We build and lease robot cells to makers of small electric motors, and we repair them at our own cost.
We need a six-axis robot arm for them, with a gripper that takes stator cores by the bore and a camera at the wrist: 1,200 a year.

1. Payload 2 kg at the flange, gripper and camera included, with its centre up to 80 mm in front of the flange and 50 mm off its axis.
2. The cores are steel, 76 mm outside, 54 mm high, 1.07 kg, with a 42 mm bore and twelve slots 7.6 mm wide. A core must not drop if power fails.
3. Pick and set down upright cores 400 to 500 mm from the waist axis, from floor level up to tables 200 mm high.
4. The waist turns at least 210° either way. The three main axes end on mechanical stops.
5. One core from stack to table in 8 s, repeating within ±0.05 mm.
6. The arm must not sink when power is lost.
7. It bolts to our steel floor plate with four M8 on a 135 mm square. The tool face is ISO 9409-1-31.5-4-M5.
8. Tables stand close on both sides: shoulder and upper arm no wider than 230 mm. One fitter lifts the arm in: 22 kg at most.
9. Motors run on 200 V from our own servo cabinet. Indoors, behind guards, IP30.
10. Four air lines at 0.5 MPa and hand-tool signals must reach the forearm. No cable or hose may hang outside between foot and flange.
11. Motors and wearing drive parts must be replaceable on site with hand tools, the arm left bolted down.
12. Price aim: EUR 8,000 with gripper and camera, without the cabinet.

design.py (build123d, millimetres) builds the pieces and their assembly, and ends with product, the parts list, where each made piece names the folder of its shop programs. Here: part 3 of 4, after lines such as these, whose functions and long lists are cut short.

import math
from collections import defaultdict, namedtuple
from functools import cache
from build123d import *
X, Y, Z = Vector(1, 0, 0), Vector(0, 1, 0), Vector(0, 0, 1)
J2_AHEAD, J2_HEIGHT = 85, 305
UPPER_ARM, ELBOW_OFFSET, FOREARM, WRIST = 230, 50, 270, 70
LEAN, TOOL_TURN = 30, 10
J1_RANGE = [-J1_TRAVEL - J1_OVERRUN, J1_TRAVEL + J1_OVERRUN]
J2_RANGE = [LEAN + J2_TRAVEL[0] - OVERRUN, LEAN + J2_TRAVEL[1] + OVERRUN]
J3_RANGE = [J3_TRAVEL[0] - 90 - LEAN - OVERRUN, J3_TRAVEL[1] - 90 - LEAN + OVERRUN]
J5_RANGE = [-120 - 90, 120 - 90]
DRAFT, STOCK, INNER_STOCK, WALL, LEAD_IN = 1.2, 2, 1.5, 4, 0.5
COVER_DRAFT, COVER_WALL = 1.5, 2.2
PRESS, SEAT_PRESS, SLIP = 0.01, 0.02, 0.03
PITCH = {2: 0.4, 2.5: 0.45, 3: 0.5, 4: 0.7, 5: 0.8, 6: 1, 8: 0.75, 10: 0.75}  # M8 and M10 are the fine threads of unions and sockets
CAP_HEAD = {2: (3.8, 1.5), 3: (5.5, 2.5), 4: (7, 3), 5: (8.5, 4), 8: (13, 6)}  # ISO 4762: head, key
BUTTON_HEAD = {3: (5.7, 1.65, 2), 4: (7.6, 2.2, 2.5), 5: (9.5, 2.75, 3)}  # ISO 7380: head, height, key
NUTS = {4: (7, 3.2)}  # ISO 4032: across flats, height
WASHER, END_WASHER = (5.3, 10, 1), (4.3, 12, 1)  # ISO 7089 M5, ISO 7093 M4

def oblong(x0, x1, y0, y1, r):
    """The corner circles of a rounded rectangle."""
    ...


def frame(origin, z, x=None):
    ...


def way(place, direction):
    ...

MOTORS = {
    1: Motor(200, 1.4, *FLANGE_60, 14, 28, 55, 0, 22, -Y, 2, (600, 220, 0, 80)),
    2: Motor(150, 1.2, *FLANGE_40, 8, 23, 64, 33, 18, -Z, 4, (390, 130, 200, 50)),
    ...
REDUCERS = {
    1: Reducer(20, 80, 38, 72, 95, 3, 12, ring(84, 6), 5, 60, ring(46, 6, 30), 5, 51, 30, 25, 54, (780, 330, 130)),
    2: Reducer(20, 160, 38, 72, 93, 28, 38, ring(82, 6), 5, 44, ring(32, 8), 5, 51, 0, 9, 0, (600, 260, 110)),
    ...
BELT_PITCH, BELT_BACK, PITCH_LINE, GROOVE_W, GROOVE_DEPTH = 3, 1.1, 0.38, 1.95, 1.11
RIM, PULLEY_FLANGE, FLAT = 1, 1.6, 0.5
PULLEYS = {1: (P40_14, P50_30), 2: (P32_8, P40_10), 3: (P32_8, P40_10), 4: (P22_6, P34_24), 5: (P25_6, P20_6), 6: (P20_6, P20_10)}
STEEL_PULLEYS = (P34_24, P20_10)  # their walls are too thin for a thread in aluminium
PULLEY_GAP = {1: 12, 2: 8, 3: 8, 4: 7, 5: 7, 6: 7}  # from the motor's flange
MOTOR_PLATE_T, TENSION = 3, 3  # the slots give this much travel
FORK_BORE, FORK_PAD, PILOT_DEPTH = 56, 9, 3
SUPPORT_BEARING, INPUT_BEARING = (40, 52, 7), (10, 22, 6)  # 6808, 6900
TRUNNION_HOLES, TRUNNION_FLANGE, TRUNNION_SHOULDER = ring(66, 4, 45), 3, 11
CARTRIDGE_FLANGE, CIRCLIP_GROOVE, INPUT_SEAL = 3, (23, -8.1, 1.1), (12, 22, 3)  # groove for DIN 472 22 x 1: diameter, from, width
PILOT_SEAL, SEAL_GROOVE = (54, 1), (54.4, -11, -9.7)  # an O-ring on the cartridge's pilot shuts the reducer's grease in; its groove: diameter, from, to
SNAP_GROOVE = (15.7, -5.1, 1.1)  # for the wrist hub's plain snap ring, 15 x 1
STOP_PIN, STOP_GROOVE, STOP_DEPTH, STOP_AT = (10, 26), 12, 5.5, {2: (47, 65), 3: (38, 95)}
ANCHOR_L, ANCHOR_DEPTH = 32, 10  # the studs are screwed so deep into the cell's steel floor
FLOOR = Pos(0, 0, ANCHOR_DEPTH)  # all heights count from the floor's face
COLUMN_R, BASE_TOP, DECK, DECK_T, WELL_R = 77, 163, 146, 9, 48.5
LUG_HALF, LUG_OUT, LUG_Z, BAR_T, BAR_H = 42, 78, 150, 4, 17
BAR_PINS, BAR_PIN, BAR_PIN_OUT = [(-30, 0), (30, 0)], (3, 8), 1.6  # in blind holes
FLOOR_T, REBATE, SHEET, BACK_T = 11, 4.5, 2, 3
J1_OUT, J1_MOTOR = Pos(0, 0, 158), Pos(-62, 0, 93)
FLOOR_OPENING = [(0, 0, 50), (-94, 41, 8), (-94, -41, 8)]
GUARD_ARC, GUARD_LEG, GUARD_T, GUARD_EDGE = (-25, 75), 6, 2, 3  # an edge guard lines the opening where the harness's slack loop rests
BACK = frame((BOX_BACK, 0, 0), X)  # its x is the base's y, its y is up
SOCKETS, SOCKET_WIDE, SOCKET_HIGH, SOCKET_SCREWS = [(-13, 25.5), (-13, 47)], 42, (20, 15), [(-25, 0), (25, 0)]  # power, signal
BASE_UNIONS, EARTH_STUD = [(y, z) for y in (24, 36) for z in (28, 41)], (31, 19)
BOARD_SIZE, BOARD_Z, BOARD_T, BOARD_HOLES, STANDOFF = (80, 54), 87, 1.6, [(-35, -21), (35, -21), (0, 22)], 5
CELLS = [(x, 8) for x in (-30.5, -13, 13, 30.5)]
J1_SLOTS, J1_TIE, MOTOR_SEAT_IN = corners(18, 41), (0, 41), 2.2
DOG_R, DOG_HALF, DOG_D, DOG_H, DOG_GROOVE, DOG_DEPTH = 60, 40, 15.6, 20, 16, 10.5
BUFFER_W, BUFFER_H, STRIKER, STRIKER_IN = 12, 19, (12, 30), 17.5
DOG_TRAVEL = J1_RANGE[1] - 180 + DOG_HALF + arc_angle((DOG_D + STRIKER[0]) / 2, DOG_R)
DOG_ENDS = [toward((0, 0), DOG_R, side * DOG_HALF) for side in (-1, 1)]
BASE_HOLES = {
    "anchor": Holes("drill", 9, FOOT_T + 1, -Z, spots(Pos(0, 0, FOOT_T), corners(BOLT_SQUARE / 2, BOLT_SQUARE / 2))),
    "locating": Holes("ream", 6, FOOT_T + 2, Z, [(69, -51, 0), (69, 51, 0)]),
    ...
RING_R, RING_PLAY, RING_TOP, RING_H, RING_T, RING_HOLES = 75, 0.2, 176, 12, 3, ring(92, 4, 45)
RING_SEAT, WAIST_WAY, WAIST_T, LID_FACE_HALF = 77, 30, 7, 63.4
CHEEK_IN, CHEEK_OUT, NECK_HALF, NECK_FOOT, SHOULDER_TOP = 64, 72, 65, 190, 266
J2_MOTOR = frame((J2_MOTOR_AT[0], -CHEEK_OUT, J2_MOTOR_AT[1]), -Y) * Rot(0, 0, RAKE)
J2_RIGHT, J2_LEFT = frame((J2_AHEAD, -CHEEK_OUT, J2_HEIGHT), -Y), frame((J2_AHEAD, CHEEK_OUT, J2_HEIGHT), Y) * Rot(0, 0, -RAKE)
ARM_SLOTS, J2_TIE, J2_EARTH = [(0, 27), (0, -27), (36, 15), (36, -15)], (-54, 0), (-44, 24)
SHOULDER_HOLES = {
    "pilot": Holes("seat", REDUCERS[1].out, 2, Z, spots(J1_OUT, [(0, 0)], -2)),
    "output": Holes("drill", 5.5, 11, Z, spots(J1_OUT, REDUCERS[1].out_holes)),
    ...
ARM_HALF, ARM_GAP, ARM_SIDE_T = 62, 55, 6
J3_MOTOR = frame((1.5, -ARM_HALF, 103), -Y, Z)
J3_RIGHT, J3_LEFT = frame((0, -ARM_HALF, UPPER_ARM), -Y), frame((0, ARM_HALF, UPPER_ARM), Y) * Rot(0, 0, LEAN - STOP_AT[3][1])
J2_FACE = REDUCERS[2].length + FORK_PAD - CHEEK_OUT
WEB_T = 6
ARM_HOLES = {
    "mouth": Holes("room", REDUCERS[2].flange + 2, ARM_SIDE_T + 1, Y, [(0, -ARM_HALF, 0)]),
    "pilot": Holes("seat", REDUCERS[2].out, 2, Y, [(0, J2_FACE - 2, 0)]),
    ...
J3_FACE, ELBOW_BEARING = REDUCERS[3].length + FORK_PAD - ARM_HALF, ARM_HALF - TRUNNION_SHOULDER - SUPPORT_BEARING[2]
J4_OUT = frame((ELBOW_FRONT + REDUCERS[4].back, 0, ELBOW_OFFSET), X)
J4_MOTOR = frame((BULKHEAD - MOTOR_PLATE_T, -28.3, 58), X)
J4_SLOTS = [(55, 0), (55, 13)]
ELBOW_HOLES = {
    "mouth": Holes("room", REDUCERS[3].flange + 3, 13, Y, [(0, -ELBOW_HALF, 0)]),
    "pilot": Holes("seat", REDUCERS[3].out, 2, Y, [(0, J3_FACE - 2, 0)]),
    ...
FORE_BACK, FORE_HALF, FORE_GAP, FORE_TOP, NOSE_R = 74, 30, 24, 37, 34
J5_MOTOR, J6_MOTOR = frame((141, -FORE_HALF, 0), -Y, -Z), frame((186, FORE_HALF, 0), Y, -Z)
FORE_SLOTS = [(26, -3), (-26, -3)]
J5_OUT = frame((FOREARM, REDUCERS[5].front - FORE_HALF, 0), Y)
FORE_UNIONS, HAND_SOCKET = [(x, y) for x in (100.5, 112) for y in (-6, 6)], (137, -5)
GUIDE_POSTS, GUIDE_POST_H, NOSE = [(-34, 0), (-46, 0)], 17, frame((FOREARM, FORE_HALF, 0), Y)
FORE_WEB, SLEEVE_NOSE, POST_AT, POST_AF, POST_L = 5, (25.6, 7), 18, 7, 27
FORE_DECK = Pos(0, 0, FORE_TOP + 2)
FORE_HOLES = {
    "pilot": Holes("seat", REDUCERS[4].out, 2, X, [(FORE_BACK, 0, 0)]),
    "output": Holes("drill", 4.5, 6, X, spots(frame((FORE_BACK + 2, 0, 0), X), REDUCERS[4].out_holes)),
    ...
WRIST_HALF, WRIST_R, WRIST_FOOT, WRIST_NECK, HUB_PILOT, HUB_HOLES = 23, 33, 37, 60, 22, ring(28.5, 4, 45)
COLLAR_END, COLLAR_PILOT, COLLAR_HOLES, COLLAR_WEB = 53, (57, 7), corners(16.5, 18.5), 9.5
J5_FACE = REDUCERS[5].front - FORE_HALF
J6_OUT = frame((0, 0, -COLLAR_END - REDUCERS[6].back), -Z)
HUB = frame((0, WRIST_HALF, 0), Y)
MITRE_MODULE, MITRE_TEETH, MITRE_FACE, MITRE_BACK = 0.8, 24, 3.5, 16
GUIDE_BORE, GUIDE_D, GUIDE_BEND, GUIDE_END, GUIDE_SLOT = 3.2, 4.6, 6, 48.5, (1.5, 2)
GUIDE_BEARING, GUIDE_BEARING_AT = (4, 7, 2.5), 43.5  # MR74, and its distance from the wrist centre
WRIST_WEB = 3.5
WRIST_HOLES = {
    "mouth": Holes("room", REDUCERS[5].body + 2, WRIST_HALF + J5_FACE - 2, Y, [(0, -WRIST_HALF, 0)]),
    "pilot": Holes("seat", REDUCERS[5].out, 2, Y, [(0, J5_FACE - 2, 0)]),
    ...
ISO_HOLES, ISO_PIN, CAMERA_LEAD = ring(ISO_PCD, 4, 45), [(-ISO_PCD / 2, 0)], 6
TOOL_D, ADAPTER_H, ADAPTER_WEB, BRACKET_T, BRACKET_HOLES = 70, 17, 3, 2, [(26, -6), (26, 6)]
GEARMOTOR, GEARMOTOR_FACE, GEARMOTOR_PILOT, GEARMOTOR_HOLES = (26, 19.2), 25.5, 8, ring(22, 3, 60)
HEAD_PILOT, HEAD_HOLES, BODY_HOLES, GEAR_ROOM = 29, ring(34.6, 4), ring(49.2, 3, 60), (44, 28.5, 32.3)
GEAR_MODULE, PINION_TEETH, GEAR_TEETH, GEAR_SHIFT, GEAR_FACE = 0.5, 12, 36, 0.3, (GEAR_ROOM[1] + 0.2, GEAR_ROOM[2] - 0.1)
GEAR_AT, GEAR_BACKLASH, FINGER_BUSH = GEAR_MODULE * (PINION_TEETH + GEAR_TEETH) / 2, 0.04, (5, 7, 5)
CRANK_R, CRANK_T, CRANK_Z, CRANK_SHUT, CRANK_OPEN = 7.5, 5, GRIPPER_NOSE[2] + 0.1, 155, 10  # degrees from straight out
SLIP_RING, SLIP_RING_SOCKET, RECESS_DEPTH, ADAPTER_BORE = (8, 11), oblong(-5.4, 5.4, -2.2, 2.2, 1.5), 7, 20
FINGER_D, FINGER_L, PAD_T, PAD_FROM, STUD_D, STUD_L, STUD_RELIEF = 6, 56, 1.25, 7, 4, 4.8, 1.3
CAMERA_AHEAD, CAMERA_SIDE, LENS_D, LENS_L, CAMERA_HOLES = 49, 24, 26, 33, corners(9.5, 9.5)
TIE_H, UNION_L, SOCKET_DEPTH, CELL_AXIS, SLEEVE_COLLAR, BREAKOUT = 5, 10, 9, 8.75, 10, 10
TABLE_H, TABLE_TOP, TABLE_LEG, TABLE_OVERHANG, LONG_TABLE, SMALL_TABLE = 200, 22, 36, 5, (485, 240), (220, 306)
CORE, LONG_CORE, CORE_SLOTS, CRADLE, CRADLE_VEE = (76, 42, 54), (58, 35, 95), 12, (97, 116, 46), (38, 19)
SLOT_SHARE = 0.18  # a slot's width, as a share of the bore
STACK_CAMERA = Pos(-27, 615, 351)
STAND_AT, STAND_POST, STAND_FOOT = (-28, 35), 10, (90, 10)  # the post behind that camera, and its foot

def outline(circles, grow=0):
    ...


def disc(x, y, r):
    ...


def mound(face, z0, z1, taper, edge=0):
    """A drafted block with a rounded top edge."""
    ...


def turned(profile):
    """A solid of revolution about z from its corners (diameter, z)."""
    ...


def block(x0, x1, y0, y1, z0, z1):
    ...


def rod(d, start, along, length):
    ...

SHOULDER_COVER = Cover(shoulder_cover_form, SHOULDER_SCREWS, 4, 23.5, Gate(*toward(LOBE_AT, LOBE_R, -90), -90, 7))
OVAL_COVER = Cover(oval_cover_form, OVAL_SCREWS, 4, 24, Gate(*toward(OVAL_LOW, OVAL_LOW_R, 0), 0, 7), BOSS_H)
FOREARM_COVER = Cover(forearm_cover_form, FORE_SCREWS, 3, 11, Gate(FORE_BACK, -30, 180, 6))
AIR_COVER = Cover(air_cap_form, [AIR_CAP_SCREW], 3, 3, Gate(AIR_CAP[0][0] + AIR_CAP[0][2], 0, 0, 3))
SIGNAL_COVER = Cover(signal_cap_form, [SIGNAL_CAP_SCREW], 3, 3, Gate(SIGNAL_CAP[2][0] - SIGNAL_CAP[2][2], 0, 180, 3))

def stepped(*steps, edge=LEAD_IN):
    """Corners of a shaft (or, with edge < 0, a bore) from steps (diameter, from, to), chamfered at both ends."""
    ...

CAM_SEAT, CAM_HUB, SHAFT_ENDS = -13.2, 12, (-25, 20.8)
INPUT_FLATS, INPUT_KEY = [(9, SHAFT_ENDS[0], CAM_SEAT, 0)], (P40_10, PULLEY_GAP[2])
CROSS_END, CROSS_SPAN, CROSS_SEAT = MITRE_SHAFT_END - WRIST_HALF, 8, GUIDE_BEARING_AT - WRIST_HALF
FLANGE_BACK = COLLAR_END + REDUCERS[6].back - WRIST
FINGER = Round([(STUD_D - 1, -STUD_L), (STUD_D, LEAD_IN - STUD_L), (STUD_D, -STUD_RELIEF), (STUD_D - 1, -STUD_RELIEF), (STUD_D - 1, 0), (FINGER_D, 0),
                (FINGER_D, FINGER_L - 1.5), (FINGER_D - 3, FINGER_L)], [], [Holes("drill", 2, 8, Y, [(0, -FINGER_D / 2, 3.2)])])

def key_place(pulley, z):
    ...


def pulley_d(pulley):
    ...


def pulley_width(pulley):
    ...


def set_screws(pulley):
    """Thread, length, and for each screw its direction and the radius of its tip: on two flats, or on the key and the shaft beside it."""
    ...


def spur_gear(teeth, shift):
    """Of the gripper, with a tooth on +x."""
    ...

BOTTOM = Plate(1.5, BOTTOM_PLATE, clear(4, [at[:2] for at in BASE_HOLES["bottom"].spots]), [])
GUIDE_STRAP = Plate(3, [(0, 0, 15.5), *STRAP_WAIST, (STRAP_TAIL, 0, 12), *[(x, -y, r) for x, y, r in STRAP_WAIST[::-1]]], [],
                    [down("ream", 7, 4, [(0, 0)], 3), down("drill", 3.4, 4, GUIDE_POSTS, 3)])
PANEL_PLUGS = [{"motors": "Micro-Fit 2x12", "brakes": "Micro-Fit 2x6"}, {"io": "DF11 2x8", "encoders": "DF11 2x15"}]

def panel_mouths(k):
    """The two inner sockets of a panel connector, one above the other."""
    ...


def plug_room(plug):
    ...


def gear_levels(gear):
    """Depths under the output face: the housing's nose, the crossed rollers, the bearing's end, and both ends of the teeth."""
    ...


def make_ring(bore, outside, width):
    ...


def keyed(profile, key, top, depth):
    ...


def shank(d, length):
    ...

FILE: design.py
def make_cap_screw(d, length):
    head, key = CAP_HEAD[d]
    return keyed([*shank(d, length), (head, 0), (head, 0.9 * d), (0.9 * head, d), (0, d)], key, d, 0.55 * d)


def make_button_screw(d, length):
    head, high, key = BUTTON_HEAD[d]
    return keyed([*shank(d, length), (head, 0), (head, 0.15 * high), (0.91 * head, 0.4 * high), (0.42 * head, high), (0, high)], key, high, 0.6 * high)


def make_nut(d):
    across, high = NUTS[d]
    with BuildPart() as part:
        with BuildSketch():
            RegularPolygon(across / 2, 6, major_radius=False)
            Circle(d / 2, mode=Mode.SUBTRACT)
        extrude(amount=high)
    return part.part


def make_circlip(bore, outside):
    with BuildPart() as part:
        add(make_ring(bore, outside, 1))
        add(block(0, 15, -2.5, 2.5, 0, 1), mode=Mode.SUBTRACT)
    return part.part


def make_set_screw(d, length):
    return keyed([*shank(d, length), (0, 0)], d / 2, 0, 0.5 * d)


def make_dome_nut():
    with BuildPart() as part:
        with BuildSketch():
            RegularPolygon(6.5, 6, major_radius=False)
        extrude(amount=6.4)
        add(mound(disc(0, 0, 6.15), 6.4, 16, 0, 5.9))
        add(rod(8, (0, 0, 0), Z, 9.6), mode=Mode.SUBTRACT)
    return part.part


def make_dowel(d, length, edge=LEAD_IN):
    return turned([(0, 0), *stepped((d, 0, length), edge=edge), (0, length)])


def make_spring_pin(d, length):
    with BuildPart() as part:
        add(make_dowel(d, length, edge=0.15 * d))
        add([rod(0.6 * d, (0, 0, 0), Z, length), block(-0.05 * d, 0.05 * d, 0, d, 0, length)], mode=Mode.SUBTRACT)
    return part.part


def make_tie_mount():
    with BuildPart() as part:
        add(mound(outline(oblong(-6, 6, -5, 5, 2)), 0, TIE_H, 0, 1))
        add(block(-2, 2, -6, 6, TIE_H - 3, TIE_H - 1.4), mode=Mode.SUBTRACT)
        add(rod(4, (0, 0, 0), -Z, 5))
    return part.part


def make_tie_post():
    with BuildPart() as part:
        with BuildSketch():
            RegularPolygon(POST_AF / 2, 6, major_radius=False)
        extrude(amount=POST_L)
        add(block(-POST_AF, POST_AF, -0.8, 0.8, POST_L - 5, POST_L - 1.5), mode=Mode.SUBTRACT)
        add(rod(4, (0, 0, 0), -Z, 4.5))
    return part.part


def make_edge_guard():
    """An angle strip, bent to the floor opening, whose edge lies on z = 0."""
    r, (start, end) = FLOOR_OPENING[0][2], GUARD_ARC
    with BuildPart() as part:
        with BuildSketch(Plane.XZ.rotated((0, 0, start))) as section:
            with Locations((r - GUARD_T, GUARD_T)):
                Rectangle(GUARD_LEG, GUARD_LEG, align=(Align.MIN, Align.MAX))
            fillet(section.vertices().sort_by_distance((r, 0))[0], GUARD_EDGE)
            with Locations((r, 0)):
                Rectangle(GUARD_LEG, GUARD_LEG, align=(Align.MIN, Align.MAX), mode=Mode.SUBTRACT)
        revolve(axis=Axis.Z, revolution_arc=end - start)
    return part.part


def make_air_union():
    """Push-in at both ends; its collar bears on z = 0."""
    with BuildPart() as part:
        with BuildSketch():
            RegularPolygon(4.75, 6, major_radius=False)
        extrude(amount=3)
        add([rod(8, (0, 0, 9), -Z, 16), rod(6.6, (0, 0, 0), -Z, UNION_L)])
        add([rod(2.5, (0, 0, 9), -Z, 30), rod(4, (0, 0, 9), -Z, 7)], mode=Mode.SUBTRACT)
    return part.part


def make_panel_socket(k):
    """Its flange bears on z = 0; the controller's cable is locked into the shell above by two jack screws, the harness plugs in below."""
    wide, high = SOCKET_WIDE / 2, SOCKET_HIGH[k] / 2
    with BuildPart() as part:
        extrude(outline(oblong(-29, 29, -high - 1.5, high + 1.5, 3)), 2)
        extrude(Plane.XY.offset(-SOCKET_DEPTH) * outline(oblong(-wide, wide, -high, high, 1)), SOCKET_DEPTH + 12)
        extrude(Plane.XY.offset(5) * outline(oblong(5.5 - wide, wide - 5.5, 1.5 - high, high - 1.5, 2)), 7, mode=Mode.SUBTRACT)
        add([rod(3, (side * (wide - 2.7), 0, 12), -Z, 7) for side in (-1, 1)], mode=Mode.SUBTRACT)
        add([mouth * plug_room(plug) for mouth, plug in zip(panel_mouths(k), PANEL_PLUGS[k].values())], mode=Mode.SUBTRACT)
        add([rod(3.4, (x, y, 0), Z, 2) for x, y in SOCKET_SCREWS], mode=Mode.SUBTRACT)
    return part.part


def make_hand_socket():
    return turned([(0, -7), (10, -7), (10, 0), (13, 0), (13, 2), (10, 2), (10, 9), (8, 9), (8, 3), (0, 3)])


def make_cell():
    return turned([(0, -12.5), (14.5, -12.5), (14.5, 11.5), (4.5, 11.5), (4.5, 12.5), (0, 12.5)])


def make_cell_holder():
    with BuildPart() as part:
        add(block(-8.3, 8.3, -16, 16, 0, 11.5))
        add(rod(14.5, (0, -12.5, CELL_AXIS), Y, 25), mode=Mode.SUBTRACT)
        add([block(-9, 9, y, y + 8, 5, 12) for y in (-12.5, 4.5)], mode=Mode.SUBTRACT)
    return part.part


TOOL_SOCKET, ROTOR_LEADS = Pos(0, 0, -RECESS_DEPTH), frame((0, 0, FLANGE_BACK - SLIP_RING[1] - 4.5), -Z)
GRIPPER_SOCKET = frame((0, 6, GEARMOTOR_FACE - GEARMOTOR[1]), -Z)
CAMERA_SOCKET = frame((-CAMERA_SIDE / 2, 0, CAMERA_LEAD - ADAPTER_H), -X)


def make_slip_ring_case():
    """In the tool's frame."""
    d, length = SLIP_RING
    back = FLANGE_BACK - length
    with BuildPart() as part:
        add(turned([(4.06, back), (d - 0.4, back), (d, back + 0.5), (d, FLANGE_BACK), (0, FLANGE_BACK), (0, FLANGE_BACK - 2), (5.06, FLANGE_BACK - 2),
                    (5.06, back + 1), (4.06, back + 1)]))
        extrude(Plane.XY.offset(FLANGE_BACK) * outline(SLIP_RING_SOCKET), -FLANGE_BACK - RECESS_DEPTH)
        add(TOOL_SOCKET * plug_room("JST SH 5"), mode=Mode.SUBTRACT)
    return part.part


def make_slip_ring_rotor():
    """Its stub slips into the guide tube, with two lugs in the tube's slots, and its leads leave by the stub's end."""
    stub, back, end, lug = GUIDE_BORE - 0.3, FLANGE_BACK - SLIP_RING[1], ROTOR_LEADS.position.Z, GUIDE_SLOT[0] / 2 - 0.15
    with BuildPart() as part:
        add(turned([(0, end), (stub - 0.5, end), (stub, end + 1), (stub, back), (4, back), (4, back + 1.05), (5, back + 1.05), (5, FLANGE_BACK - 2.05), (0, FLANGE_BACK - 2.05)]))
        add(block(-1.9, 1.9, -lug, lug, back - GUIDE_SLOT[1], back))
    return part.part


def make_gearmotor():
    """In the tool's frame."""
    with BuildPart() as part:
        add(Pos(0, 0, GEARMOTOR_FACE - GEARMOTOR[1]) * make_dowel(*GEARMOTOR))
        add(rod(GEARMOTOR_PILOT - SLIP, (0, 0, GEARMOTOR_FACE), Z, 2))
        add(rod(3.06, (0, 0, GEARMOTOR_FACE + 2), -Z, 10), mode=Mode.SUBTRACT)
        add(rod(12.2, (0, 0, GEARMOTOR_FACE - 2.95), -Z, 2.1), mode=Mode.SUBTRACT)
        add([rod(2, (x, y, GEARMOTOR_FACE), -Z, 4) for x, y in GEARMOTOR_HOLES], mode=Mode.SUBTRACT)
        add(GRIPPER_SOCKET * plug_room("JST SH 2"), mode=Mode.SUBTRACT)
    return part.part


def make_gearmotor_shaft():
    """With its last wheel and its pinion."""
    with BuildPart() as part:
        add(Pos(0, 0, -0.3) * spur_gear(PINION_TEETH, GEAR_SHIFT))
        add([rod(3, (0, 0, GEAR_FACE[0]), -Z, 11), rod(12, (0, 0, GEARMOTOR_FACE - 3), -Z, 2)])
    return part.part


def make_finger_pad():
    outside, tip = FINGER_D + 2 * PAD_T, FINGER_L + PAD_T
    return turned([(FINGER_D, PAD_FROM), (outside, PAD_FROM), (outside, tip - 2.4), (outside - 1.6, tip - 0.8), (outside - 4, tip), (0, tip), (0, FINGER_L), *FINGER.outside[:-3:-1]])


def make_camera():
    half = CAMERA_SIDE / 2
    with BuildPart() as part:
        add(block(-half, half, -half, half, -CAMERA_SIDE, 0))
        chamfer(part.edges(), 0.6)
        add([rod(17, (0, 0, 0), -Z, 6), *[rod(2, (x, y, 0), -Z, 5) for x, y in CAMERA_HOLES]], mode=Mode.SUBTRACT)  # NF mount, M17 x 0.75
        add(CAMERA_SOCKET * plug_room("JST SH 3"), mode=Mode.SUBTRACT)
    return part.part


def make_lens():
    rings = [(d, z + step) for z in (15, 23, 31) for d, step in ((LENS_D - 1, 0), (LENS_D - 2.4, 0), (LENS_D - 2.4, 1), (LENS_D - 1, 1))]
    return turned([(0, -4), (17, -4), (17, 0), (17.6, 0), (17.6, 6.5), (LENS_D - 1, 6.5), *rings, (LENS_D - 1, LENS_L), (LENS_D, LENS_L), (LENS_D, LENS_L + 3),
                   (LENS_D - 4, LENS_L + 3), (LENS_D - 6, LENS_L + 1), (0, LENS_L + 1)])


# ---------------------------------------------------------------- What the arm works on

def make_table_top(length, width):
    return block(-length / 2, length / 2, -width / 2, width / 2, TABLE_H - TABLE_TOP, TABLE_H)


def make_table_leg():
    return block(-TABLE_LEG / 2, TABLE_LEG / 2, -TABLE_LEG / 2, TABLE_LEG / 2, 0, TABLE_H - TABLE_TOP)


def make_camera_stand():
    """The origin is the middle of the camera's face."""
    floor = -STACK_CAMERA.position.Z
    with BuildPart() as part:
        extrude(outline([(10, -10, 3), (10, 10, 3), (*STAND_AT, STAND_POST / 2 + 1), (-10, -10, 3)]), -BRACKET_T)
        add([rod(STAND_POST, (*STAND_AT, floor), Z, -floor), Pos(*STAND_AT, floor) * make_dowel(*STAND_FOOT)])
        add([rod(18, (0, 0, 0), -Z, BRACKET_T), *[rod(2.4, (x, y, 0), -Z, BRACKET_T) for x, y in CAMERA_HOLES]], mode=Mode.SUBTRACT)
    return part.part


def make_cradle():
    half, deep = CRADLE_VEE
    with BuildPart() as part:
        Box(*CRADLE, align=(Align.CENTER, Align.CENTER, Align.MIN))
        with BuildSketch(Plane.YZ):
            Polygon((-half, CRADLE[2]), (0, CRADLE[2] - deep), (half, CRADLE[2]), align=None)
        extrude(amount=CRADLE[0], both=True, mode=Mode.SUBTRACT)
    return part.part


def make_core(outside, bore, length):
    with BuildPart() as part:
        with BuildSketch():
            Circle(outside / 2)
            Circle(bore / 2, mode=Mode.SUBTRACT)
            with PolarLocations(bore / 2, CORE_SLOTS, 180 / CORE_SLOTS):
                Rectangle(0.3 * bore, SLOT_SHARE * bore, mode=Mode.SUBTRACT)
        extrude(amount=length)
        chamfer(part.edges().filter_by(GeomType.CIRCLE).group_by(SortBy.RADIUS)[-1], 1)
    return part.part


# ---------------------------------------------------------------- The list of pieces

WHITE, WHITE_PLASTIC, DARK, OLIVE, BLACK = "#d9dae2 paint", "#d9dae2 plastic", "#5c5947 paint", "#6b6a3c", "#17171a"
AL, STEEL, CAST = "aluminium 6061-T6", "steel DC01", "aluminium A356"
pieces = {}


def made(name, material, finish, **more):
    pieces[name] = {"folder": name.lower().replace(" ", "_"), "material": material, "finish": finish, **more}


def bought(name, what, finish, grams, material="steel", **more):
    pieces[name] = {"bought": what, "finish": finish, "material": material, "grams": grams, **more}


def thread(d, start, end, male=False, pitch=None):
    return {"male": male, "d": d, "pitch": pitch or PITCH[d], "from": list(start), "to": list(end)}


def tapped(d, points, z0, z1):
    return [thread(d, (x, y, z0), (x, y, z1)) for x, y in points]


def pulley_name(pulley):
    return f"Pulley {pulley.teeth}T bore {pulley.bore}"


for name in ("Base", "Shoulder", "Upper arm", "Elbow", "Forearm", "Wrist"):
    made(name, CAST, WHITE)
for name in ("Right shoulder cover", "Left shoulder cover", "Arm cover", "Left arm cover", "Elbow hood", "Right forearm cover", "Left forearm cover"):
    made(name, "ABS V0", WHITE_PLASTIC)
for name in ("Air cap", "Signal cap"):
    made(name, "ABS V0", OLIVE + " plastic")
for name in ("J1 motor plate", "Arm motor plate", "J4 motor plate", "Wrist motor plate", "Guide strap", "Bottom plate", "Connector plate", "Battery cover"):
    made(name, STEEL, "zinc steel")
for name in ("J2 cartridge", "J3 cartridge", "Trunnion", "Wrist hub", "Wrist collar", "Gripper adapter"):
    made(name, AL, "aluminium")
for name in ("Input shaft", "Cross shaft"):
    made(name, "steel C45", "steel")
for name in ("J1 cable sleeve", "J4 cable sleeve", "Wire bush"):
    made(name, "acetal (POM)", "white plastic")
for name in ("Guide tube", "Cross tube"):
    made(name, "stainless steel 304", "stainless steel")
for name in ("Gripper head", "Gripper body"):
    made(name, AL, BLACK + " anodised aluminium")
made("Finger gear", "steel C45", "steel")
made("Finger crank", "mild steel S235", "blackened steel")
made("Wire elbow", "PA12", "white plastic")
made("Stop dog", "steel C45", "blackened steel")
made("Stop buffer", "TPU", "#b8862d plastic")
made("Waist ring", "mild steel S235", "nickel")
made("Waist bar", "mild steel S235", DARK)
made("Shoulder lid", "aluminium 5052-H32", WHITE)
made("Tool flange", "stainless steel 303", "stainless steel")
made("Camera bracket", "aluminium 5052-H32", BLACK + " paint")
made("Finger", "steel C45", "blackened steel", threads=[thread(STUD_D, (0, 0, -STUD_L), (0, 0, -STUD_RELIEF), True)])
made("Battery board", "FR4", "green plastic")

for n, motor in MOTORS.items():
    unit = f"AC servo motor 200 V {motor.watts} W {motor.amps} A, {motor.size} mm flange, absolute encoder" + (", 24 V holding brake" if motor.brake else "")
    bought(f"J{n} motor stator", unit, "#2b2c30 paint", motor.grams[0], threads=tapped(motor.screw, motor.holes, 0, -8))
    bought(f"J{n} motor rotor", unit, "steel", motor.grams[1])
    if motor.brake:
        bought(f"J{n} brake", unit, "#55575c paint", motor.grams[2])
    bought(f"J{n} encoder", unit, "#8c1f1a plastic", motor.grams[3], "PBT")
for n, gear in REDUCERS.items():
    form = "hollow shaft" if gear.shaft and gear.bore else "input shaft" if gear.shaft else "input hub"
    unit = f"strain wave reducer size {gear.size}, {gear.ratio}:1, crossed-roller output, {form}, {gear.flange} mm flange" + ", output bored to order" * (n == 6)
    bought(f"J{n} circular spline", unit, "steel", gear.grams[0], threads=[] if gear.shaft else tapped(gear.screw, gear.holes, -gear.back, -gear.front))
    bought(f"J{n} flexspline", unit, "steel", gear.grams[1], threads=tapped(gear.out_screw, gear.out_holes, 0, 1 - gear_levels(gear)[2]))
    bought(f"J{n} wave generator", unit, "steel", gear.grams[2])
    bought(f"J{n} output seal", unit, "black rubber", 2, "rubber NBR")
for pulley in dict.fromkeys(pulley for pair in PULLEYS.values() for pulley in pair):
    metal, (d, _, sides), middle = "steel" if pulley in STEEL_PULLEYS else "aluminium", set_screws(pulley), Z * pulley_width(pulley) / 2
    unit = f"timing pulley S3M, {pulley.teeth} teeth, {pulley.belt} wide, bore {pulley.bore} H7" + ", keyway" * bool(pulley.key) + ", flanged" * pulley.flanged
    bought(pulley_name(pulley), unit, metal, pulley.grams, metal,
           threads=[thread(d, middle + side * pulley_d(pulley) / 2, middle + side * max(tip, pulley.bore / 2)) for side, tip in sides])
for side, share in (("inner", 0.35), ("outer", 0.65)):
    bought(f"Bearing 6808 {side}", "sealed ball bearing 6808-2RS, 40 x 52 x 7", "steel", round(33 * share))
    bought(f"Bearing 6707 {side}", "sealed ball bearing 6707-2RS, 35 x 44 x 5", "steel", round(15 * share))
    pieces[f"Bearing 6900 {side}"] = {"bought": "BEARING 6900"}
    bought(f"Bearing 6700 {side}", "sealed ball bearing 6700-2RS, 10 x 15 x 4", "steel", round(2 * share, 1))
    bought(f"Bearing MR74 {side}", "sealed ball bearing MR74-2RS, 4 x 7 x 2.5", "steel", round(0.35 * share, 2))
bought("Input seal", "radial shaft seal 12 x 22 x 3", "black rubber", 3, "rubber NBR")
pieces["Pilot seal"] = {"bought": "ORING 54x1", "material": "rubber NBR"}
bought("Circlip", "circlip for bores DIN 472, 22 x 1", "blackened steel", 1, "spring steel", flexible=True)
bought("Snap ring", "plain snap ring for bores, without lugs, 15 x 1", "blackened steel", 0.4, "spring steel", flexible=True)
bought("Mitre shim", "ground shim ring 10.1 x 11.6 x 3, graded in steps of 0.05", "steel", 0.6)
bought("Key", "parallel key DIN 6885 A, 3 x 3 x 10", "steel", 0.7)
bought("Pulley spacer", "spacer ring 10.1 x 13 x 3", "steel", 1)
bought("End washer", "large washer ISO 7093, 4.3 x 12 x 1", "zinc steel", 0.8)
bought("Stop pin", "hardened dowel pin ISO 8734, 10 x 26", "steel", 16)
bought("Striker", "hardened dowel pin ISO 8734, 12 x 30", "steel", 26)
bought("Mitre gear", "mitre gear, module 0.8, 24 teeth, case-hardened", "steel", 11,
       threads=[thread(3, side * 8.8 + Z * (MITRE_BACK - 3), side * 5 + Z * (MITRE_BACK - 3)) for side in (X, Y)])
bought("Tie mount", "cable tie mount with M4 stud", "white plastic", 2, "PA6", threads=[thread(4, (0, 0, 0), (0, 0, -5), True)])
bought("Edge guard", "nitrile edge guard, angle strip 6 x 6 x 2, 90 long", "black rubber", 2, "rubber NBR")
bought("Air union", "reducing bulkhead push-in union, 4 mm tube outside, 2 mm inside, M8 x 0.75", "nickel", 6, "brass", threads=[thread(8, (0, 0, 0), (0, 0, -7), True)])
bought("Power socket", "panel connector with metal shell and screw locks, 36 poles, 400 V 5 A", "nickel", 45, "zinc")
bought("Signal socket", "screened panel connector with metal shell and screw locks, 46 poles, 30 V 2 A", "nickel", 35, "zinc")
bought("Hand socket", "round panel socket with flying leads, 7 poles, M10 x 0.75", "nickel", 6, "brass", threads=[thread(10, (0, 0, 0), (0, 0, -7), True)])
for name, grams in (("Slip ring case", 2), ("Slip ring rotor", 1)):
    bought(name, "sealed capsule slip ring with leads and socket, 8 mm, 2 ways 24 V 1 A and one screened 100 Mbit pair", "black plastic", grams, "PBT")
bought("Spacer", "spacer sleeve 3.2 x 6 x 17", "aluminium", 1, "aluminium")
bought("Tie post", "cable tie standoff with M4 stud, 27 long", "white plastic", 2, "PA6", threads=[thread(4, (0, 0, 0), (0, 0, -4.5), True)])
bought("Cell", "lithium cell ER14250, 3.6 V 1.2 Ah", "#6a3d9a plastic", 10)
bought("Cell holder", "board holder for one 1/2 AA cell", "black plastic", 3, "PA6")
GRIPPER_DRIVE = "flat DC gear motor 26 x 19.2, 24 V 0.1 A, 112:1, 0.1 N m (0.18 peak) at 44 rpm, with a case-hardened pinion of 12 teeth, module 0.5"
bought("Gripper motor", GRIPPER_DRIVE, "black plastic", 24, "PBT", threads=tapped(2, GEARMOTOR_HOLES, GEARMOTOR_FACE, GEARMOTOR_FACE - 4))
bought("Gripper motor shaft", GRIPPER_DRIVE, "steel", 3)
bought("Finger bush", "sintered bronze bush 5 x 7 x 5", "bronze", 0.7, "bronze")
bought("Jaw pin", "slotted spring pin ISO 8752, 2 x 5", "blackened steel", 0.1, "spring steel")
bought("Camera stand", "camera stand: floor foot, 10 mm post and head plate", "#d9dae2 paint", 730)
bought("Finger pad", "oil-proof nitrile grip cap 6 x 50, 80 Shore A, matt", "black rubber", 1.8, "rubber NBR")
bought("Camera", "cube camera, 24 mm, NF mount, 2 W, single-pair Ethernet with power", BLACK + " paint", 30, "aluminium", threads=[*tapped(2, CAMERA_HOLES, 0, -5), thread(17, (0, 0, 0), (0, 0, -6), pitch=0.75)])
bought("Lens", "wide-angle lens 2.8 mm, NF mount", "#2b2c30 paint", 35, "aluminium", threads=[thread(17, (0, 0, 0), (0, 0, -4), True, 0.75)])
pieces["Standoff"] = {"bought": "STANDOFF M3x8"}
pieces["Earth nut"] = {"bought": "ISO4032 M4"}
pieces["Washer"] = {"bought": "ISO7089 M5", "finish": "brass"}
pieces["Dowel"] = {"bought": "ISO2338 5x10"}
pieces["Bar pin"] = {"bought": "ISO2338 3x8"}
bought("Anchor stud", "floor anchor stud M8 x 32", "zinc steel", 11, threads=[thread(8, (0, 0, 0), (0, 0, ANCHOR_L), True, 1.25)])
pieces["Anchor washer"] = {"bought": "ISO7089 M8", "finish": "brass"}
pieces["Dome nut"] = {"bought": "DIN1587 M8", "finish": "brass"}


# ---------------------------------------------------------------- Where each copy goes, and in which order

ARM = Pos(J2_AHEAD, 0, J2_HEIGHT) * Rot(0, -LEAN, 0)
ELBOW = Pos((ARM * Pos(0, 0, UPPER_ARM)).position)
FORE = ELBOW * Pos(0, 0, ELBOW_OFFSET)
HAND = FORE * Pos(FOREARM, 0, 0)
TOOL_ZERO = HAND * frame((0, 0, -WRIST), -Z)
TOOL = TOOL_ZERO * Rot(0, 0, TOOL_TURN)
HERE, OVER = Location(), Rot(180, 0, 0)

places, joins, joints, stops, couples, spans = defaultdict(list), [], [], [], [], {}
bodies = defaultdict(list, base=[])


def put(name, body, at):
    """Places one copy and gives its name."""
    places[name].append(at)
    bodies[body].append(f"{name}-{len(places[name])}")
    return bodies[body][-1]


def point(at):
    return list((FLOOR * at).position)


def step(copies, at=None, travel=40):
    """A step of the order: the copies come along z of that frame."""
    copies = [copies] if isinstance(copies, str) else copies
    return {"put": copies} if at is None else {"put": copies, "from": list(way(at, Z)), "travel": travel}


def fit(name, body, at, travel=40):
    return step(put(name, body, at), at, travel)


def group(name, steps, at, travel):
    return [{"group": name, "steps": steps}, step("@" + name, at, travel)]


def screws(kind, d, length, body, at, points=((0, 0),), z=0):
    """One step: screws whose heads bear at height z of a frame. All but those of plastic covers go in with thread-locker."""
    name = f"{kind} screw M{d}x{length}"
    pieces[name] = {"bought": {"Cap": "ISO4762", "Button": "ISO7380", "Set": "ISO4026"}[kind] + f" M{d}x{length}",
                    "finish": "brass"}
    return step([put(name, body, at * Pos(x, y, z)) for x, y, *_ in points], at, length + 1)


def screws_in(kind, length, body, link, row, grip=0, travel=12):
    return [screws(kind, row.d, length, body, link * frame(at, -row.along), z=grip) | {"travel": travel} for at in row.spots]


def mouth_of(link, row, x=None):
    return link * frame(row.spots[0], -row.along, x)


def hinge(name, on, moves, at, axis=None, **more):
    joints.append({"name": name, "type": "hinge", "on": on, "moves": moves, "at": point(at), "axis": list(axis or way(at, Z)), **more})


def bearing(number, at, shaft, shaft_body, seat, seat_body):
    """Pressed onto its shaft or into its seat, whichever is named; the other ring slides."""
    rings = [put(f"Bearing {number} inner", shaft_body, at), put(f"Bearing {number} outer", seat_body, at)]
    joins.extend([one, mate, "press"] for one, mate in zip(rings, (shaft, seat)) if mate)
    return rings


def output_screws(gear, body, at, web, travel):
    """On washers, on the machined face of the link's web."""
    return [step([put("Washer", body, at * Pos(x, y, web)) for x, y in gear.out_holes], at, travel),
            screws("Cap", gear.out_screw, 16, body, at, gear.out_holes, web + WASHER[2]) | {"travel": travel}]


def end_screw(body, at):
    return [fit("End washer", body, at, 10), screws("Cap", 4, 8, body, at, z=END_WASHER[2])]


def pulley_on(pulley, body, at):
    """A pulley, and its two set screws at right angles."""
    (d, length, sides), middle = set_screws(pulley), Z * pulley_width(pulley) / 2
    wheel = put(pulley_name(pulley), body, at)
    return wheel, [step(wheel, at, 30), *[screws("Set", d, length, body, at * frame(middle + side * (tip + length), side)) | {"travel": 22} for side, tip in sides]]


def servo(n, link, at, plate):
    """The motor of one axis on its plate, with its pulley: built on the bench."""
    motor, spins = MOTORS[n], f"J{n} rotor"
    unit = [put(f"J{n} {part}", link, at) for part in ("motor stator", "brake", "encoder") if f"J{n} {part}" in pieces] + [put(f"J{n} motor rotor", spins, at)]
    hinge(f"J{n} motor", link, spins, at)
    wheel, steps = pulley_on(PULLEYS[n][0], spins, at * Pos(0, 0, PULLEY_GAP[n]))
    return wheel, [step(unit), fit(plate, link, at), screws("Button", motor.screw, 10, link, at, motor.holes, MOTOR_PLATE_T), *steps]


def reducer(n, link, driven, at, axis, limits):
    """The strain-wave unit of one axis, and the joint that its output bearing makes."""
    gear = REDUCERS[n]
    unit = [put(f"J{n} circular spline", link, at), put(f"J{n} flexspline", driven, at), put(f"J{n} wave generator", f"J{n} input", at),
            put(f"J{n} output seal", link, at * Pos(0, 0, -gear_levels(gear)[0] - 2))]
    hinge(f"J{n}", link, driven, at * Pos(0, 0, AXIS_POINT[n]), axis, range=limits)
    hinge(f"J{n} input", link, f"J{n} input", at, axis)
    couples.append({"follows": f"J{n} input", "drive": f"J{n}", "ratio": -gear.ratio, "between": [unit[2], unit[1]], "unit": True})
    return unit


def belt(n, link, motor_at, input_at, driver, driven, shaft=None):
    start, axis = (motor_at * Pos(0, 0, PULLEY_GAP[n] + RIM + 0.5)).position, way(motor_at, Z)
    run = input_at.position - start
    run -= axis * run.dot(axis)
    spans[n] = run.length
    teeth = round(2 * run.length / BELT_PITCH + sum(pulley.teeth for pulley in PULLEYS[n]) / 2)
    bought(f"J{n} belt", f"toothed belt S3M {teeth * BELT_PITCH} x {PULLEYS[n][0].belt}", "black rubber", 6, "rubber CR")
    copy = put(f"J{n} belt", link, frame(start, axis, run))
    couples.append({"follows": f"J{n} motor", "drive": shaft or f"J{n} input", "between": [driver, driven], "belt": copy})
    return {"put": [copy], "in_place": "wound"}  # endless: it is slipped slack over the pulleys' free ends


def hollow_unit(n, link, driven, at, axis, limits):
    """J1 and J4: the reducer with its cable sleeve and pulley."""
    gear = REDUCERS[n]
    unit = reducer(n, link, driven, at, axis, limits)
    wheel, steps = pulley_on(PULLEYS[n][1], f"J{n} input", at * Pos(0, 0, -gear.length - 2) * OVER)
    joins.append([f"J{n} cable sleeve-1", unit[1], "press"])
    return wheel, [step(unit), *steps, fit(f"J{n} cable sleeve", driven, at, 90)]


def fork_joint(n, fork, inner, casting, right, left, pin_at, clock, limits):
    """J2 and J3. Gives the input pulley, what goes into the inner link before it enters the fork, and what then goes in through the cheeks."""
    gear, spins = REDUCERS[n], f"J{n} input"
    out = right * Pos(0, 0, -FORK_PAD - gear.length) * OVER
    unit = reducer(n, fork, inner, out, Y, limits)
    places[f"J{n} flexspline"][0] = face = out * Rot(0, 0, clock)
    cam, pulley = unit.pop(2), PULLEYS[n][1]
    trunnion, holder, shaft = put("Trunnion", fork, left), put(f"J{n} cartridge", fork, right), put("Input shaft", spins, right)
    seal, pin = put("Input seal", fork, right * Pos(0, 0, -FORK_PAD - PILOT_DEPTH + LEAD_IN)), put("Stop pin", fork, pin_at * Pos(0, 0, -STOP_PIN[1]))
    clip = put("Circlip", fork, right * Pos(0, 0, CIRCLIP_GROOVE[1] + 0.1))
    o_ring = put("Pilot seal", fork, right * Pos(0, 0, sum(SEAL_GROOVE[1:]) / 2))
    joins.extend([[seal, holder, "press"], [clip, holder, "snap"], [pin, f"{fork.capitalize()}-1", "press"]])
    stops.extend({"joint": f"J{n}", "at": end, "between": [casting, pin]} for end in limits)
    before = [step(unit, right, 60), *output_screws(gear, inner, face, WEB_T, 100),
              step(bearing(6808, left * Pos(0, 0, -TRUNNION_SHOULDER - SUPPORT_BEARING[2]), None, fork, casting, inner), left, 30)]
    pair = [step(bearing(6900, right * Pos(0, 0, z), shaft, spins, None, fork), right * OVER, 30) for z in (-1, -7)]
    wheel, steps = pulley_on(pulley, spins, right * Pos(0, 0, PULLEY_GAP[n]))
    key = step(put("Key", spins, right * key_place(*INPUT_KEY)), right * frame((0, 0, 0), X), 10)
    inside = [step(copy, right * OVER, 50) for copy in (clip, shaft, seal, o_ring, cam)] + end_screw(spins, right * Pos(0, 0, CAM_SEAT - CAM_HUB) * OVER)
    outside = [fit("Pulley spacer", spins, right * Pos(0, 0, 5)), key, *steps, *end_screw(spins, right * Pos(0, 0, PULLEY_GAP[n] + pulley_width(pulley)))]
    after = [*group(f"J{n} input cartridge", [step(holder), *pair, *inside, *outside], right, 40),
             screws("Cap", gear.screw, 20, fork, right, gear.holes, CARTRIDGE_FLANGE),
             step(pin, left, 30), step(trunnion, left, 30), screws("Button", 4, 10, fork, left, TRUNNION_HOLES, TRUNNION_FLANGE)]
    return wheel, before, after


def covered(name, cover, length, body, at, left=False):
    return [fit(name, body, at), screws("Cap", cover.screw, length, body, at, [(x, -y if left else y) for x, y, _ in cover.screws], cover.seat)]


AXIS_POINT = {1: 0, 2: -J2_FACE, 3: -J3_FACE, 4: 0, 5: -J5_FACE, 6: -FLANGE_BACK}

# Base and waist
j1_driver, j1_motor = servo(1, "base", J1_MOTOR, "J1 motor plate")
j1_driven, j1_gear = hollow_unit(1, "base", "shoulder", J1_OUT, Z, J1_RANGE)
BASE_TIE, EARTH = J1_MOTOR * Pos(*J1_TIE) * OVER, BACK * Pos(*EARTH_STUD)
RING = Pos(0, 0, RING_TOP)
joins.append(["Edge guard-1", "Base-1", "glue"])
order = [
    step(put("Base", "base", HERE)), {"put": [put("Edge guard", "base", Pos(0, 0, FLOOR_T))], "path": [[-10, -5, 0], [0, 0, -30]]},
    *group("J1 motor", [*j1_motor, fit("Tie mount", "base", BASE_TIE, 10)], OVER, 140),
    screws("Cap", 4, 10, "base", J1_MOTOR * OVER, J1_SLOTS),
    *group("J1 reducer", j1_gear, HERE, 100),
    screws("Cap", 5, 16, "base", J1_OUT, REDUCERS[1].holes, -REDUCERS[1].front),
    belt(1, "base", J1_MOTOR, J1_OUT, j1_driver, j1_driven),
]
for side in (-1, 1):
    lug = frame((0, side * LUG_OUT, LUG_Z), Y * side)
    pins = [put("Bar pin", "base", lug * Pos(x, y, BAR_PIN_OUT - BAR_PIN[1])) for x, y in BAR_PINS]
    order += [step(pins, lug, 10), fit("Waist bar", "base", lug)]
    joins += [*[[pin, "Base-1", "press"] for pin in pins], [*order[-1]["put"], "Base-1", "glue"]]
DOG = Pos(0, 0, BASE_TOP - DOG_DEPTH)

hinge("stop dog", "base", "stop dog", DOG, range=[-DOG_TRAVEL, DOG_TRAVEL])
stops += [{"joint": "stop dog", "at": side * DOG_TRAVEL, "between": [f"Stop dog-{k}", "Base-1"]} for k, side in enumerate((-1, 1), 1)]
joins += [["Striker-1", "Shoulder-1", "press"], *[[f"Stop dog-{k}", "Stop buffer-1", "glue"] for k in (1, 2)]]
order += [
    *group("stop dog", [step(put("Stop buffer", "stop dog", DOG)), *[fit("Stop dog", "stop dog", DOG * Pos(*at), 25) for at in DOG_ENDS]], HERE, 15),
    *group("shoulder", [step(put("Waist ring", "shoulder", RING)), fit("Shoulder", "shoulder", HERE),
                        fit("Striker", "shoulder", RING * Pos(-DOG_R, 0, STRIKER_IN) * OVER),
                        screws("Button", 4, 8, "shoulder", RING * OVER, RING_HOLES, RING_T)], HERE, 40),
    *output_screws(REDUCERS[1], "shoulder", J1_OUT, WAIST_T, 130),
]

# Upper arm
j2_driven, j2_inside, j2_outside = fork_joint(2, "shoulder", "upper arm", "Upper arm-1", J2_RIGHT, J2_LEFT, mouth_of(HERE, SHOULDER_HOLES["stop"]), -LEAN, J2_RANGE)
j2_driver, j2_motor = servo(2, "shoulder", J2_MOTOR, "Arm motor plate")
SHOULDER_TIE, ARM_TIE = J2_LEFT * Pos(*J2_TIE), mouth_of(ARM, ARM_HOLES["tie"], Z)
order += [
    *group("upper arm", [step(put("Upper arm", "upper arm", ARM)), *j2_inside], HERE, 140), *j2_outside,
    *group("J2 motor", j2_motor, J2_MOTOR, 130), screws("Cap", 4, 10, "shoulder", J2_MOTOR, ARM_SLOTS, MOTOR_PLATE_T),
    belt(2, "shoulder", J2_MOTOR, J2_RIGHT, j2_driver, j2_driven),
    *screws_in("Cap", 6, "upper arm", ARM, ARM_HOLES["plug"]), *screws_in("Button", 6, "upper arm", ARM, ARM_HOLES["edge plug"]),  # blanking screws
    *screws_in("Cap", 6, "shoulder", HERE, SHOULDER_HOLES["plug"]),
    fit("Tie mount", "shoulder", SHOULDER_TIE, 10), fit("Tie mount", "upper arm", ARM_TIE, 10),
]

# Elbow
j3_driven, j3_inside, j3_outside = fork_joint(3, "upper arm", "elbow", "Elbow-1", ARM * J3_RIGHT, ARM * J3_LEFT, mouth_of(ARM, ARM_HOLES["stop"]), LEAN, J3_RANGE)
j3_driver, j3_motor = servo(3, "upper arm", ARM * J3_MOTOR, "Arm motor plate")
j4_driven, j4_gear = hollow_unit(4, "elbow", "forearm", ELBOW * J4_OUT, X, [-200, 200])
j4_driver, j4_motor = servo(4, "elbow", ELBOW * J4_MOTOR, "J4 motor plate")
ELBOW_TIE = mouth_of(ELBOW, ELBOW_HOLES["tie"]) * OVER * Pos(0, 0, WEB_T + 2)
elbow = [  # the belt is hung on the reducer's pulley through the open back; the motor's pulley has no flanges, and enters its loop
    step(put("Elbow", "elbow", ELBOW)), {"put": [put("Tie mount", "elbow", ELBOW_TIE)], "path": [[0, 12, 0], [-30, 0, 0], [0, 0, 90]]},
    *screws_in("Button", 6, "elbow", ELBOW, ELBOW_HOLES["right plug"]), *screws_in("Cap", 6, "elbow", ELBOW, ELBOW_HOLES["chin plug"]),  # blanking screws
    *group("J4 reducer", j4_gear, J4_OUT, 80), screws("Cap", 3, 10, "elbow", ELBOW * J4_OUT, REDUCERS[4].holes, -REDUCERS[4].front - 3.2),
    belt(4, "elbow", ELBOW * J4_MOTOR, ELBOW * J4_OUT, j4_driver, j4_driven),
    {"group": "J4 motor", "steps": j4_motor}, {"put": ["@J4 motor"], "path": [[-6, 0, 0], [-2, 0, 4.5], [0, 0, 7], [-20, 0, 0], [0, 0, 40]]},
    screws("Cap", 4, 10, "elbow", ELBOW * J4_MOTOR * OVER, [(x, -y) for x, y in J4_SLOTS]), *j3_inside,
]
order += [
    *group("elbow", elbow, ARM, 150), *j3_outside,
    *group("J3 motor", j3_motor, ARM * J3_MOTOR, 120), screws("Cap", 4, 10, "upper arm", ARM * J3_MOTOR, ARM_SLOTS, MOTOR_PLATE_T),
    belt(3, "upper arm", ARM * J3_MOTOR, ARM * J3_RIGHT, j3_driver, j3_driven),
]

# Forearm and wrist. The J6 belt turns a cross shaft on the J5 axis, so the controller corrects J6 by 1/50 of each J5 move;
j5_unit = reducer(5, "forearm", "wrist", FORE * J5_OUT, Y, J5_RANGE)
j6_unit = reducer(6, "wrist", "flange", HAND * J6_OUT, -Z, [-360 - TOOL_TURN, 360 - TOOL_TURN])
places["J6 flexspline"][0] *= Rot(0, 0, TOOL_TURN)
j5_driven, j5_pulley = pulley_on(PULLEYS[5][1], "J5 input", FORE * J5_OUT * Pos(0, 0, -REDUCERS[5].length - 1) * OVER)
CROSS = HAND * HUB * Rot(0, 0, 180 / MITRE_TEETH)
j6_driven, j6_pulley = pulley_on(PULLEYS[6][1], "J6 cross shaft", CROSS * Pos(0, 0, FORE_HALF - WRIST_HALF + PULLEY_GAP[6]))
j5_driver, j5_motor = servo(5, "forearm", FORE * J5_MOTOR, "Wrist motor plate")
j6_driver, j6_motor = servo(6, "forearm", FORE * J6_MOTOR, "Wrist motor plate")
hinge("J6 cross shaft", "wrist", "J6 cross shaft", CROSS)
couples.append({"follows": "J6 cross shaft", "drive": "J6 input", "ratio": -1, "between": ["Mitre gear-2", "Mitre gear-1"]})


def mitre_on(body, at):
    return [step(put("Mitre shim", body, at * Pos(0, 0, MITRE_BACK)), at * OVER, 15), step(put("Mitre gear", body, at), at * OVER, 15),
            *[screws("Set", 3, 4, body, at * frame(side * (5 - FLAT + 4) + Z * (MITRE_BACK - 3), side)) for side in (X, Y)]]


j6_gear = [step(j6_unit), *mitre_on("J6 input", HAND * OVER * Rot(0, 0, -90)),
           step(bearing("MR74", HAND * OVER * Pos(0, 0, GUIDE_BEARING_AT), None, "wrist", "J6 flexspline-1", "flange"), J6_OUT, 20)]
cross_shaft = [step(put("Cross shaft", "J6 cross shaft", CROSS))]
cross_shaft += [step(bearing(6700, CROSS * at, "Cross shaft-1", "J6 cross shaft", None, "wrist"), CROSS * at, 25) for at in (OVER, Pos(0, 0, CROSS_SPAN))]
cross_shaft += [step(bearing("MR74", CROSS * Pos(0, 0, CROSS_SEAT), None, "wrist", "Cross shaft-1", "J6 cross shaft"), CROSS, 10)]
hub = [step(put("Wrist hub", "wrist", HAND * HUB)), *group("cross shaft", cross_shaft, CROSS * OVER, 40),
       step(put("Snap ring", "wrist", HAND * HUB * Pos(0, 0, SNAP_GROOVE[1] + 0.1)), CROSS * OVER, 15),
       *mitre_on("J6 cross shaft", CROSS * Pos(0, 0, -WRIST_HALF)), *j6_pulley]
TIE_POST = mouth_of(FORE, FORE_HOLES["post"]) * OVER * Pos(0, 0, FORE_WEB)
STRAP, FORE_TIE = FORE * NOSE * Pos(0, 0, GUIDE_POST_H), mouth_of(FORE, FORE_HOLES["tie"])
joins += [["Wire bush-1", "Guide strap-1", "press"], ["Snap ring-1", "Wrist hub-1", "snap"], ["Dowel-1", "Tool flange-1", "press"],
          ["Cross tube-1", "Wire elbow-1", "press"], ["Guide tube-1", "Wire elbow-1", "press"]]
order += [
    step(put("Forearm", "forearm", FORE), J4_OUT), screws("Cap", 4, 12, "forearm", ELBOW * J4_OUT, REDUCERS[4].out_holes, FORE_WEB) | {"path": [[24, 0, 0], [0, -70, 0]]},
    {"put": [put("Tie post", "forearm", TIE_POST)], "path": [[8, 0, 0], [0, 0, 12], [0, -50, 0]]}, fit("Tie mount", "forearm", FORE_TIE, 10),
    step(bearing(6707, HAND * HUB * Pos(0, 0, 2), None, "wrist", "Forearm-1", "forearm"), HUB),
    *group("wrist", [step(put("Wrist", "wrist", HAND)), *screws_in("Button", 6, "wrist", HAND, WRIST_HOLES["grease"])], J4_OUT, 90),
    *group("J5 reducer", [step(j5_unit), *j5_pulley], HUB * OVER, 30),
    screws("Cap", 3, 8, "forearm", FORE * J5_OUT * OVER, REDUCERS[5].holes, REDUCERS[5].back - 3.2),
    screws("Cap", 3, 10, "wrist", FORE * J5_OUT, REDUCERS[5].out_holes, WRIST_WEB) | {"travel": 60},
    *group("wire elbow", [step(put("Wire elbow", "wrist", HAND)), fit("Cross tube", "wrist", HAND * frame((0, 0, 0), Y), 10)], HUB, 50),
    fit("Guide tube", "wrist", HAND * OVER, 50),
    fit("Wrist collar", "wrist", HAND * OVER), screws("Cap", 3, 16, "wrist", HAND * OVER, COLLAR_HOLES, WRIST_FOOT + COLLAR_WEB),
    *group("J6 reducer", j6_gear, J6_OUT, 70), screws("Cap", 3, 8, "wrist", HAND * J6_OUT, REDUCERS[6].holes, -REDUCERS[6].front - 3.2),
    *group("wrist hub", hub, HUB, 50), screws("Cap", 3, 16, "wrist", HAND * HUB, HUB_HOLES, 9),
    *group("J6 motor", j6_motor, J6_MOTOR, 70), screws("Cap", 4, 8, "forearm", FORE * J6_MOTOR, FORE_SLOTS, MOTOR_PLATE_T),
    *group("J5 motor", j5_motor, J5_MOTOR, 100), screws("Cap", 4, 8, "forearm", FORE * J5_MOTOR, FORE_SLOTS, MOTOR_PLATE_T),
    belt(5, "forearm", FORE * J5_MOTOR, HAND, j5_driver, j5_driven),
    belt(6, "forearm", FORE * J6_MOTOR, HAND, j6_driver, j6_driven, "J6 cross shaft"),
    *[fit("Spacer", "forearm", FORE * NOSE * Pos(*at), 25) for at in GUIDE_POSTS],
    *group("wire guide", [step(put("Guide strap", "forearm", STRAP)), fit("Wire bush", "forearm", STRAP, 10)], NOSE, 20),  # the tube centres it
    screws("Cap", 3, 25, "forearm", STRAP, GUIDE_POSTS, GUIDE_STRAP.thickness),
    step([put("Slip ring case", "flange", TOOL), put("Slip ring rotor", "wrist", TOOL_ZERO)], TOOL),
    *group("tool flange", [step(put("Tool flange", "flange", TOOL)), fit("Dowel", "flange", TOOL * Pos(*ISO_PIN[0], -6))], TOOL, 40),
    screws("Cap", 3, 8, "flange", TOOL, REDUCERS[6].out_holes, -RECESS_DEPTH),
    *[fit("Air union", "forearm", FORE * FORE_DECK * Pos(*at), 15) for at in FORE_UNIONS],
    fit("Hand socket", "forearm", FORE * FORE_DECK * Pos(*HAND_SOCKET), 15),
]

# Plates behind and under the base, and the covers: after the harness
OUTSIDE = BACK * Pos(0, 0, -BACK_T)
BOARD = BACK * Pos(0, BOARD_Z, STANDOFF)
connectors = [step(put("Connector plate", "base", OUTSIDE)), screws("Button", 4, 12, "base", EARTH, z=0.8),
              fit("Earth nut", "base", OUTSIDE * Pos(*EARTH_STUD) * OVER, 12),
              *[fit("Air union", "base", OUTSIDE * Pos(*at) * OVER, 15) for at in BASE_UNIONS]]
for name, at in zip(("Power socket", "Signal socket"), SOCKETS):
    connectors += [fit(name, "base", OUTSIDE * Pos(*at) * OVER, 15), screws("Cap", 3, 6, "base", OUTSIDE * Pos(*at) * OVER, SOCKET_SCREWS, 2)]
batteries = [step(put("Battery cover", "base", OUTSIDE)), step([put("Standoff", "base", OUTSIDE * Pos(x, y + BOARD_Z)) for x, y in BOARD_HOLES], BACK * OVER, 12),
             fit("Battery board", "base", BOARD), screws("Cap", 3, 6, "base", BOARD, BOARD_HOLES, BOARD_T)]
joins += [[f"Standoff-{k + 1}", "Battery cover-1", "press"] for k in range(len(BOARD_HOLES))]
for k, at in enumerate(CELLS, 1):
    batteries += [fit("Cell holder", "base", BOARD * Pos(*at, BOARD_T)), step(put("Cell", "base", BOARD * frame((*at, BOARD_T + CELL_AXIS), -Y)), BOARD)]
    joins += [[f"Cell holder-{k}", "Battery board-1", "solder"], [f"Cell-{k}", f"Cell holder-{k}", "snap"]]
UNDERSIDE = Pos(0, 0, REBATE - BOTTOM.thickness)
BONDS = {"shoulder": mouth_of(HERE, SHOULDER_HOLES["earth"], -X), "upper arm": mouth_of(ARM, ARM_HOLES["earth"], -Z),
         "elbow": mouth_of(ELBOW, ELBOW_HOLES["earth"], -Z), "forearm": mouth_of(FORE, FORE_HOLES["earth"], Z)}
earth_screws = {link: screws("Button", 4, 8, link, at, z=0.8) for link, at in BONDS.items()}
order += [
    *earth_screws.values(),
    *group("connector plate", connectors, BACK * OVER, 40), *group("battery cover", batteries, BACK * OVER, 40),
    *screws_in("Button", 8, "base", HERE, BASE_HOLES["back"], BACK_T),
    step(put("Bottom plate", "base", UNDERSIDE), OVER), *screws_in("Button", 8, "base", HERE, BASE_HOLES["bottom"], BOTTOM.thickness),
    {"put": [put("Shoulder lid", "shoulder", Pos(0, 0, SHOULDER_TOP))], "path": [[0, 0, 6], [-100, 0, 0]]},
    *screws_in("Button", 8, "shoulder", HERE, SHOULDER_HOLES["lid"], SHEET, 60),
    *covered("Right shoulder cover", SHOULDER_COVER, 30, "shoulder", frame((0, -CHEEK_OUT, 0), -Y)),
    *covered("Left shoulder cover", SHOULDER_COVER, 30, "shoulder", frame((0, CHEEK_OUT, 0), Y), left=True),
    *covered("Arm cover", OVAL_COVER, 25, "upper arm", ARM * frame((0, -ARM_HALF, 0), -Y)),
    *covered("Left arm cover", OVAL_COVER, 25, "upper arm", ARM * frame((0, ARM_HALF, 0), Y), left=True),
    fit("Elbow hood", "elbow", ELBOW, 60),
    *[screws(kind, 4, 6, "elbow", ELBOW * frame(at, -ELBOW_HOLES[side].along), z=grip)
      for side in ("right hood", "left hood") for at, kind, grip in zip(ELBOW_HOLES[side].spots, ("Button", "Cap"), (COVER_WALL, 0))],
    fit("Washer", "elbow", mouth_of(ELBOW, ELBOW_HOLES["top hood"]) * Pos(0, 0, COVER_WALL), 10),
    *screws_in("Cap", 8, "elbow", ELBOW, ELBOW_HOLES["top hood"], COVER_WALL + WASHER[2]),
    *covered("Right forearm cover", FOREARM_COVER, 16, "forearm", FORE * frame((0, -FORE_HALF, 0), -Y)),
    *covered("Left forearm cover", FOREARM_COVER, 16, "forearm", FORE * frame((0, FORE_HALF, 0), Y), left=True),
    *covered("Air cap", AIR_COVER, 8, "forearm", FORE * FORE_DECK), *covered("Signal cap", SIGNAL_COVER, 8, "forearm", FORE * FORE_DECK),
]

# Gripper and camera. The fingers open from radius 6.1 to 19.4, and seat in three of a core's slots, which the wrist camera has found, at 18.7.
# Once play and pads have given, the cranks stand 24 degrees from straight, so that 0.27 N m press with 58 N after friction, which also locks them if the
# 24 V is lost. Wedged in the slots at a friction of 0.3, nitrile on oiled steel, that carries 24 N; a core weighs 10.5 N, and 15.8 in a lift at half of gravity.
# The slip ring behind the flange takes the turn of J6 off the wires.
EYE = TOOL * Pos(CAMERA_AHEAD, 0, ADAPTER_H)
JAWS = {f"jaw {k + 1}": TOOL * Rot(0, 0, 120 * k) * Pos(GEAR_AT, 0) * Rot(0, 0, CRANK_SHUT - 180) for k in range(3)}
hinge("gripper motor", "flange", "gripper pinion", TOOL * Pos(0, 0, GEARMOTOR_FACE), Z)
camera = [step(put("Camera bracket", "flange", TOOL * Pos(0, 0, ADAPTER_H))), step(put("Camera", "flange", EYE), HERE),
          screws("Cap", 2, 6, "flange", EYE, CAMERA_HOLES, BRACKET_T), fit("Lens", "flange", EYE)]
gripper_head = [step(put("Gripper head", "flange", TOOL)), step([put("Gripper motor", "flange", TOOL), put("Gripper motor shaft", "gripper pinion", TOOL)], HERE),
                screws("Cap", 2, 6, "flange", TOOL, GEARMOTOR_HOLES, GEAR_ROOM[1])]
gripper_body = [step(put("Gripper body", "flange", TOOL))]
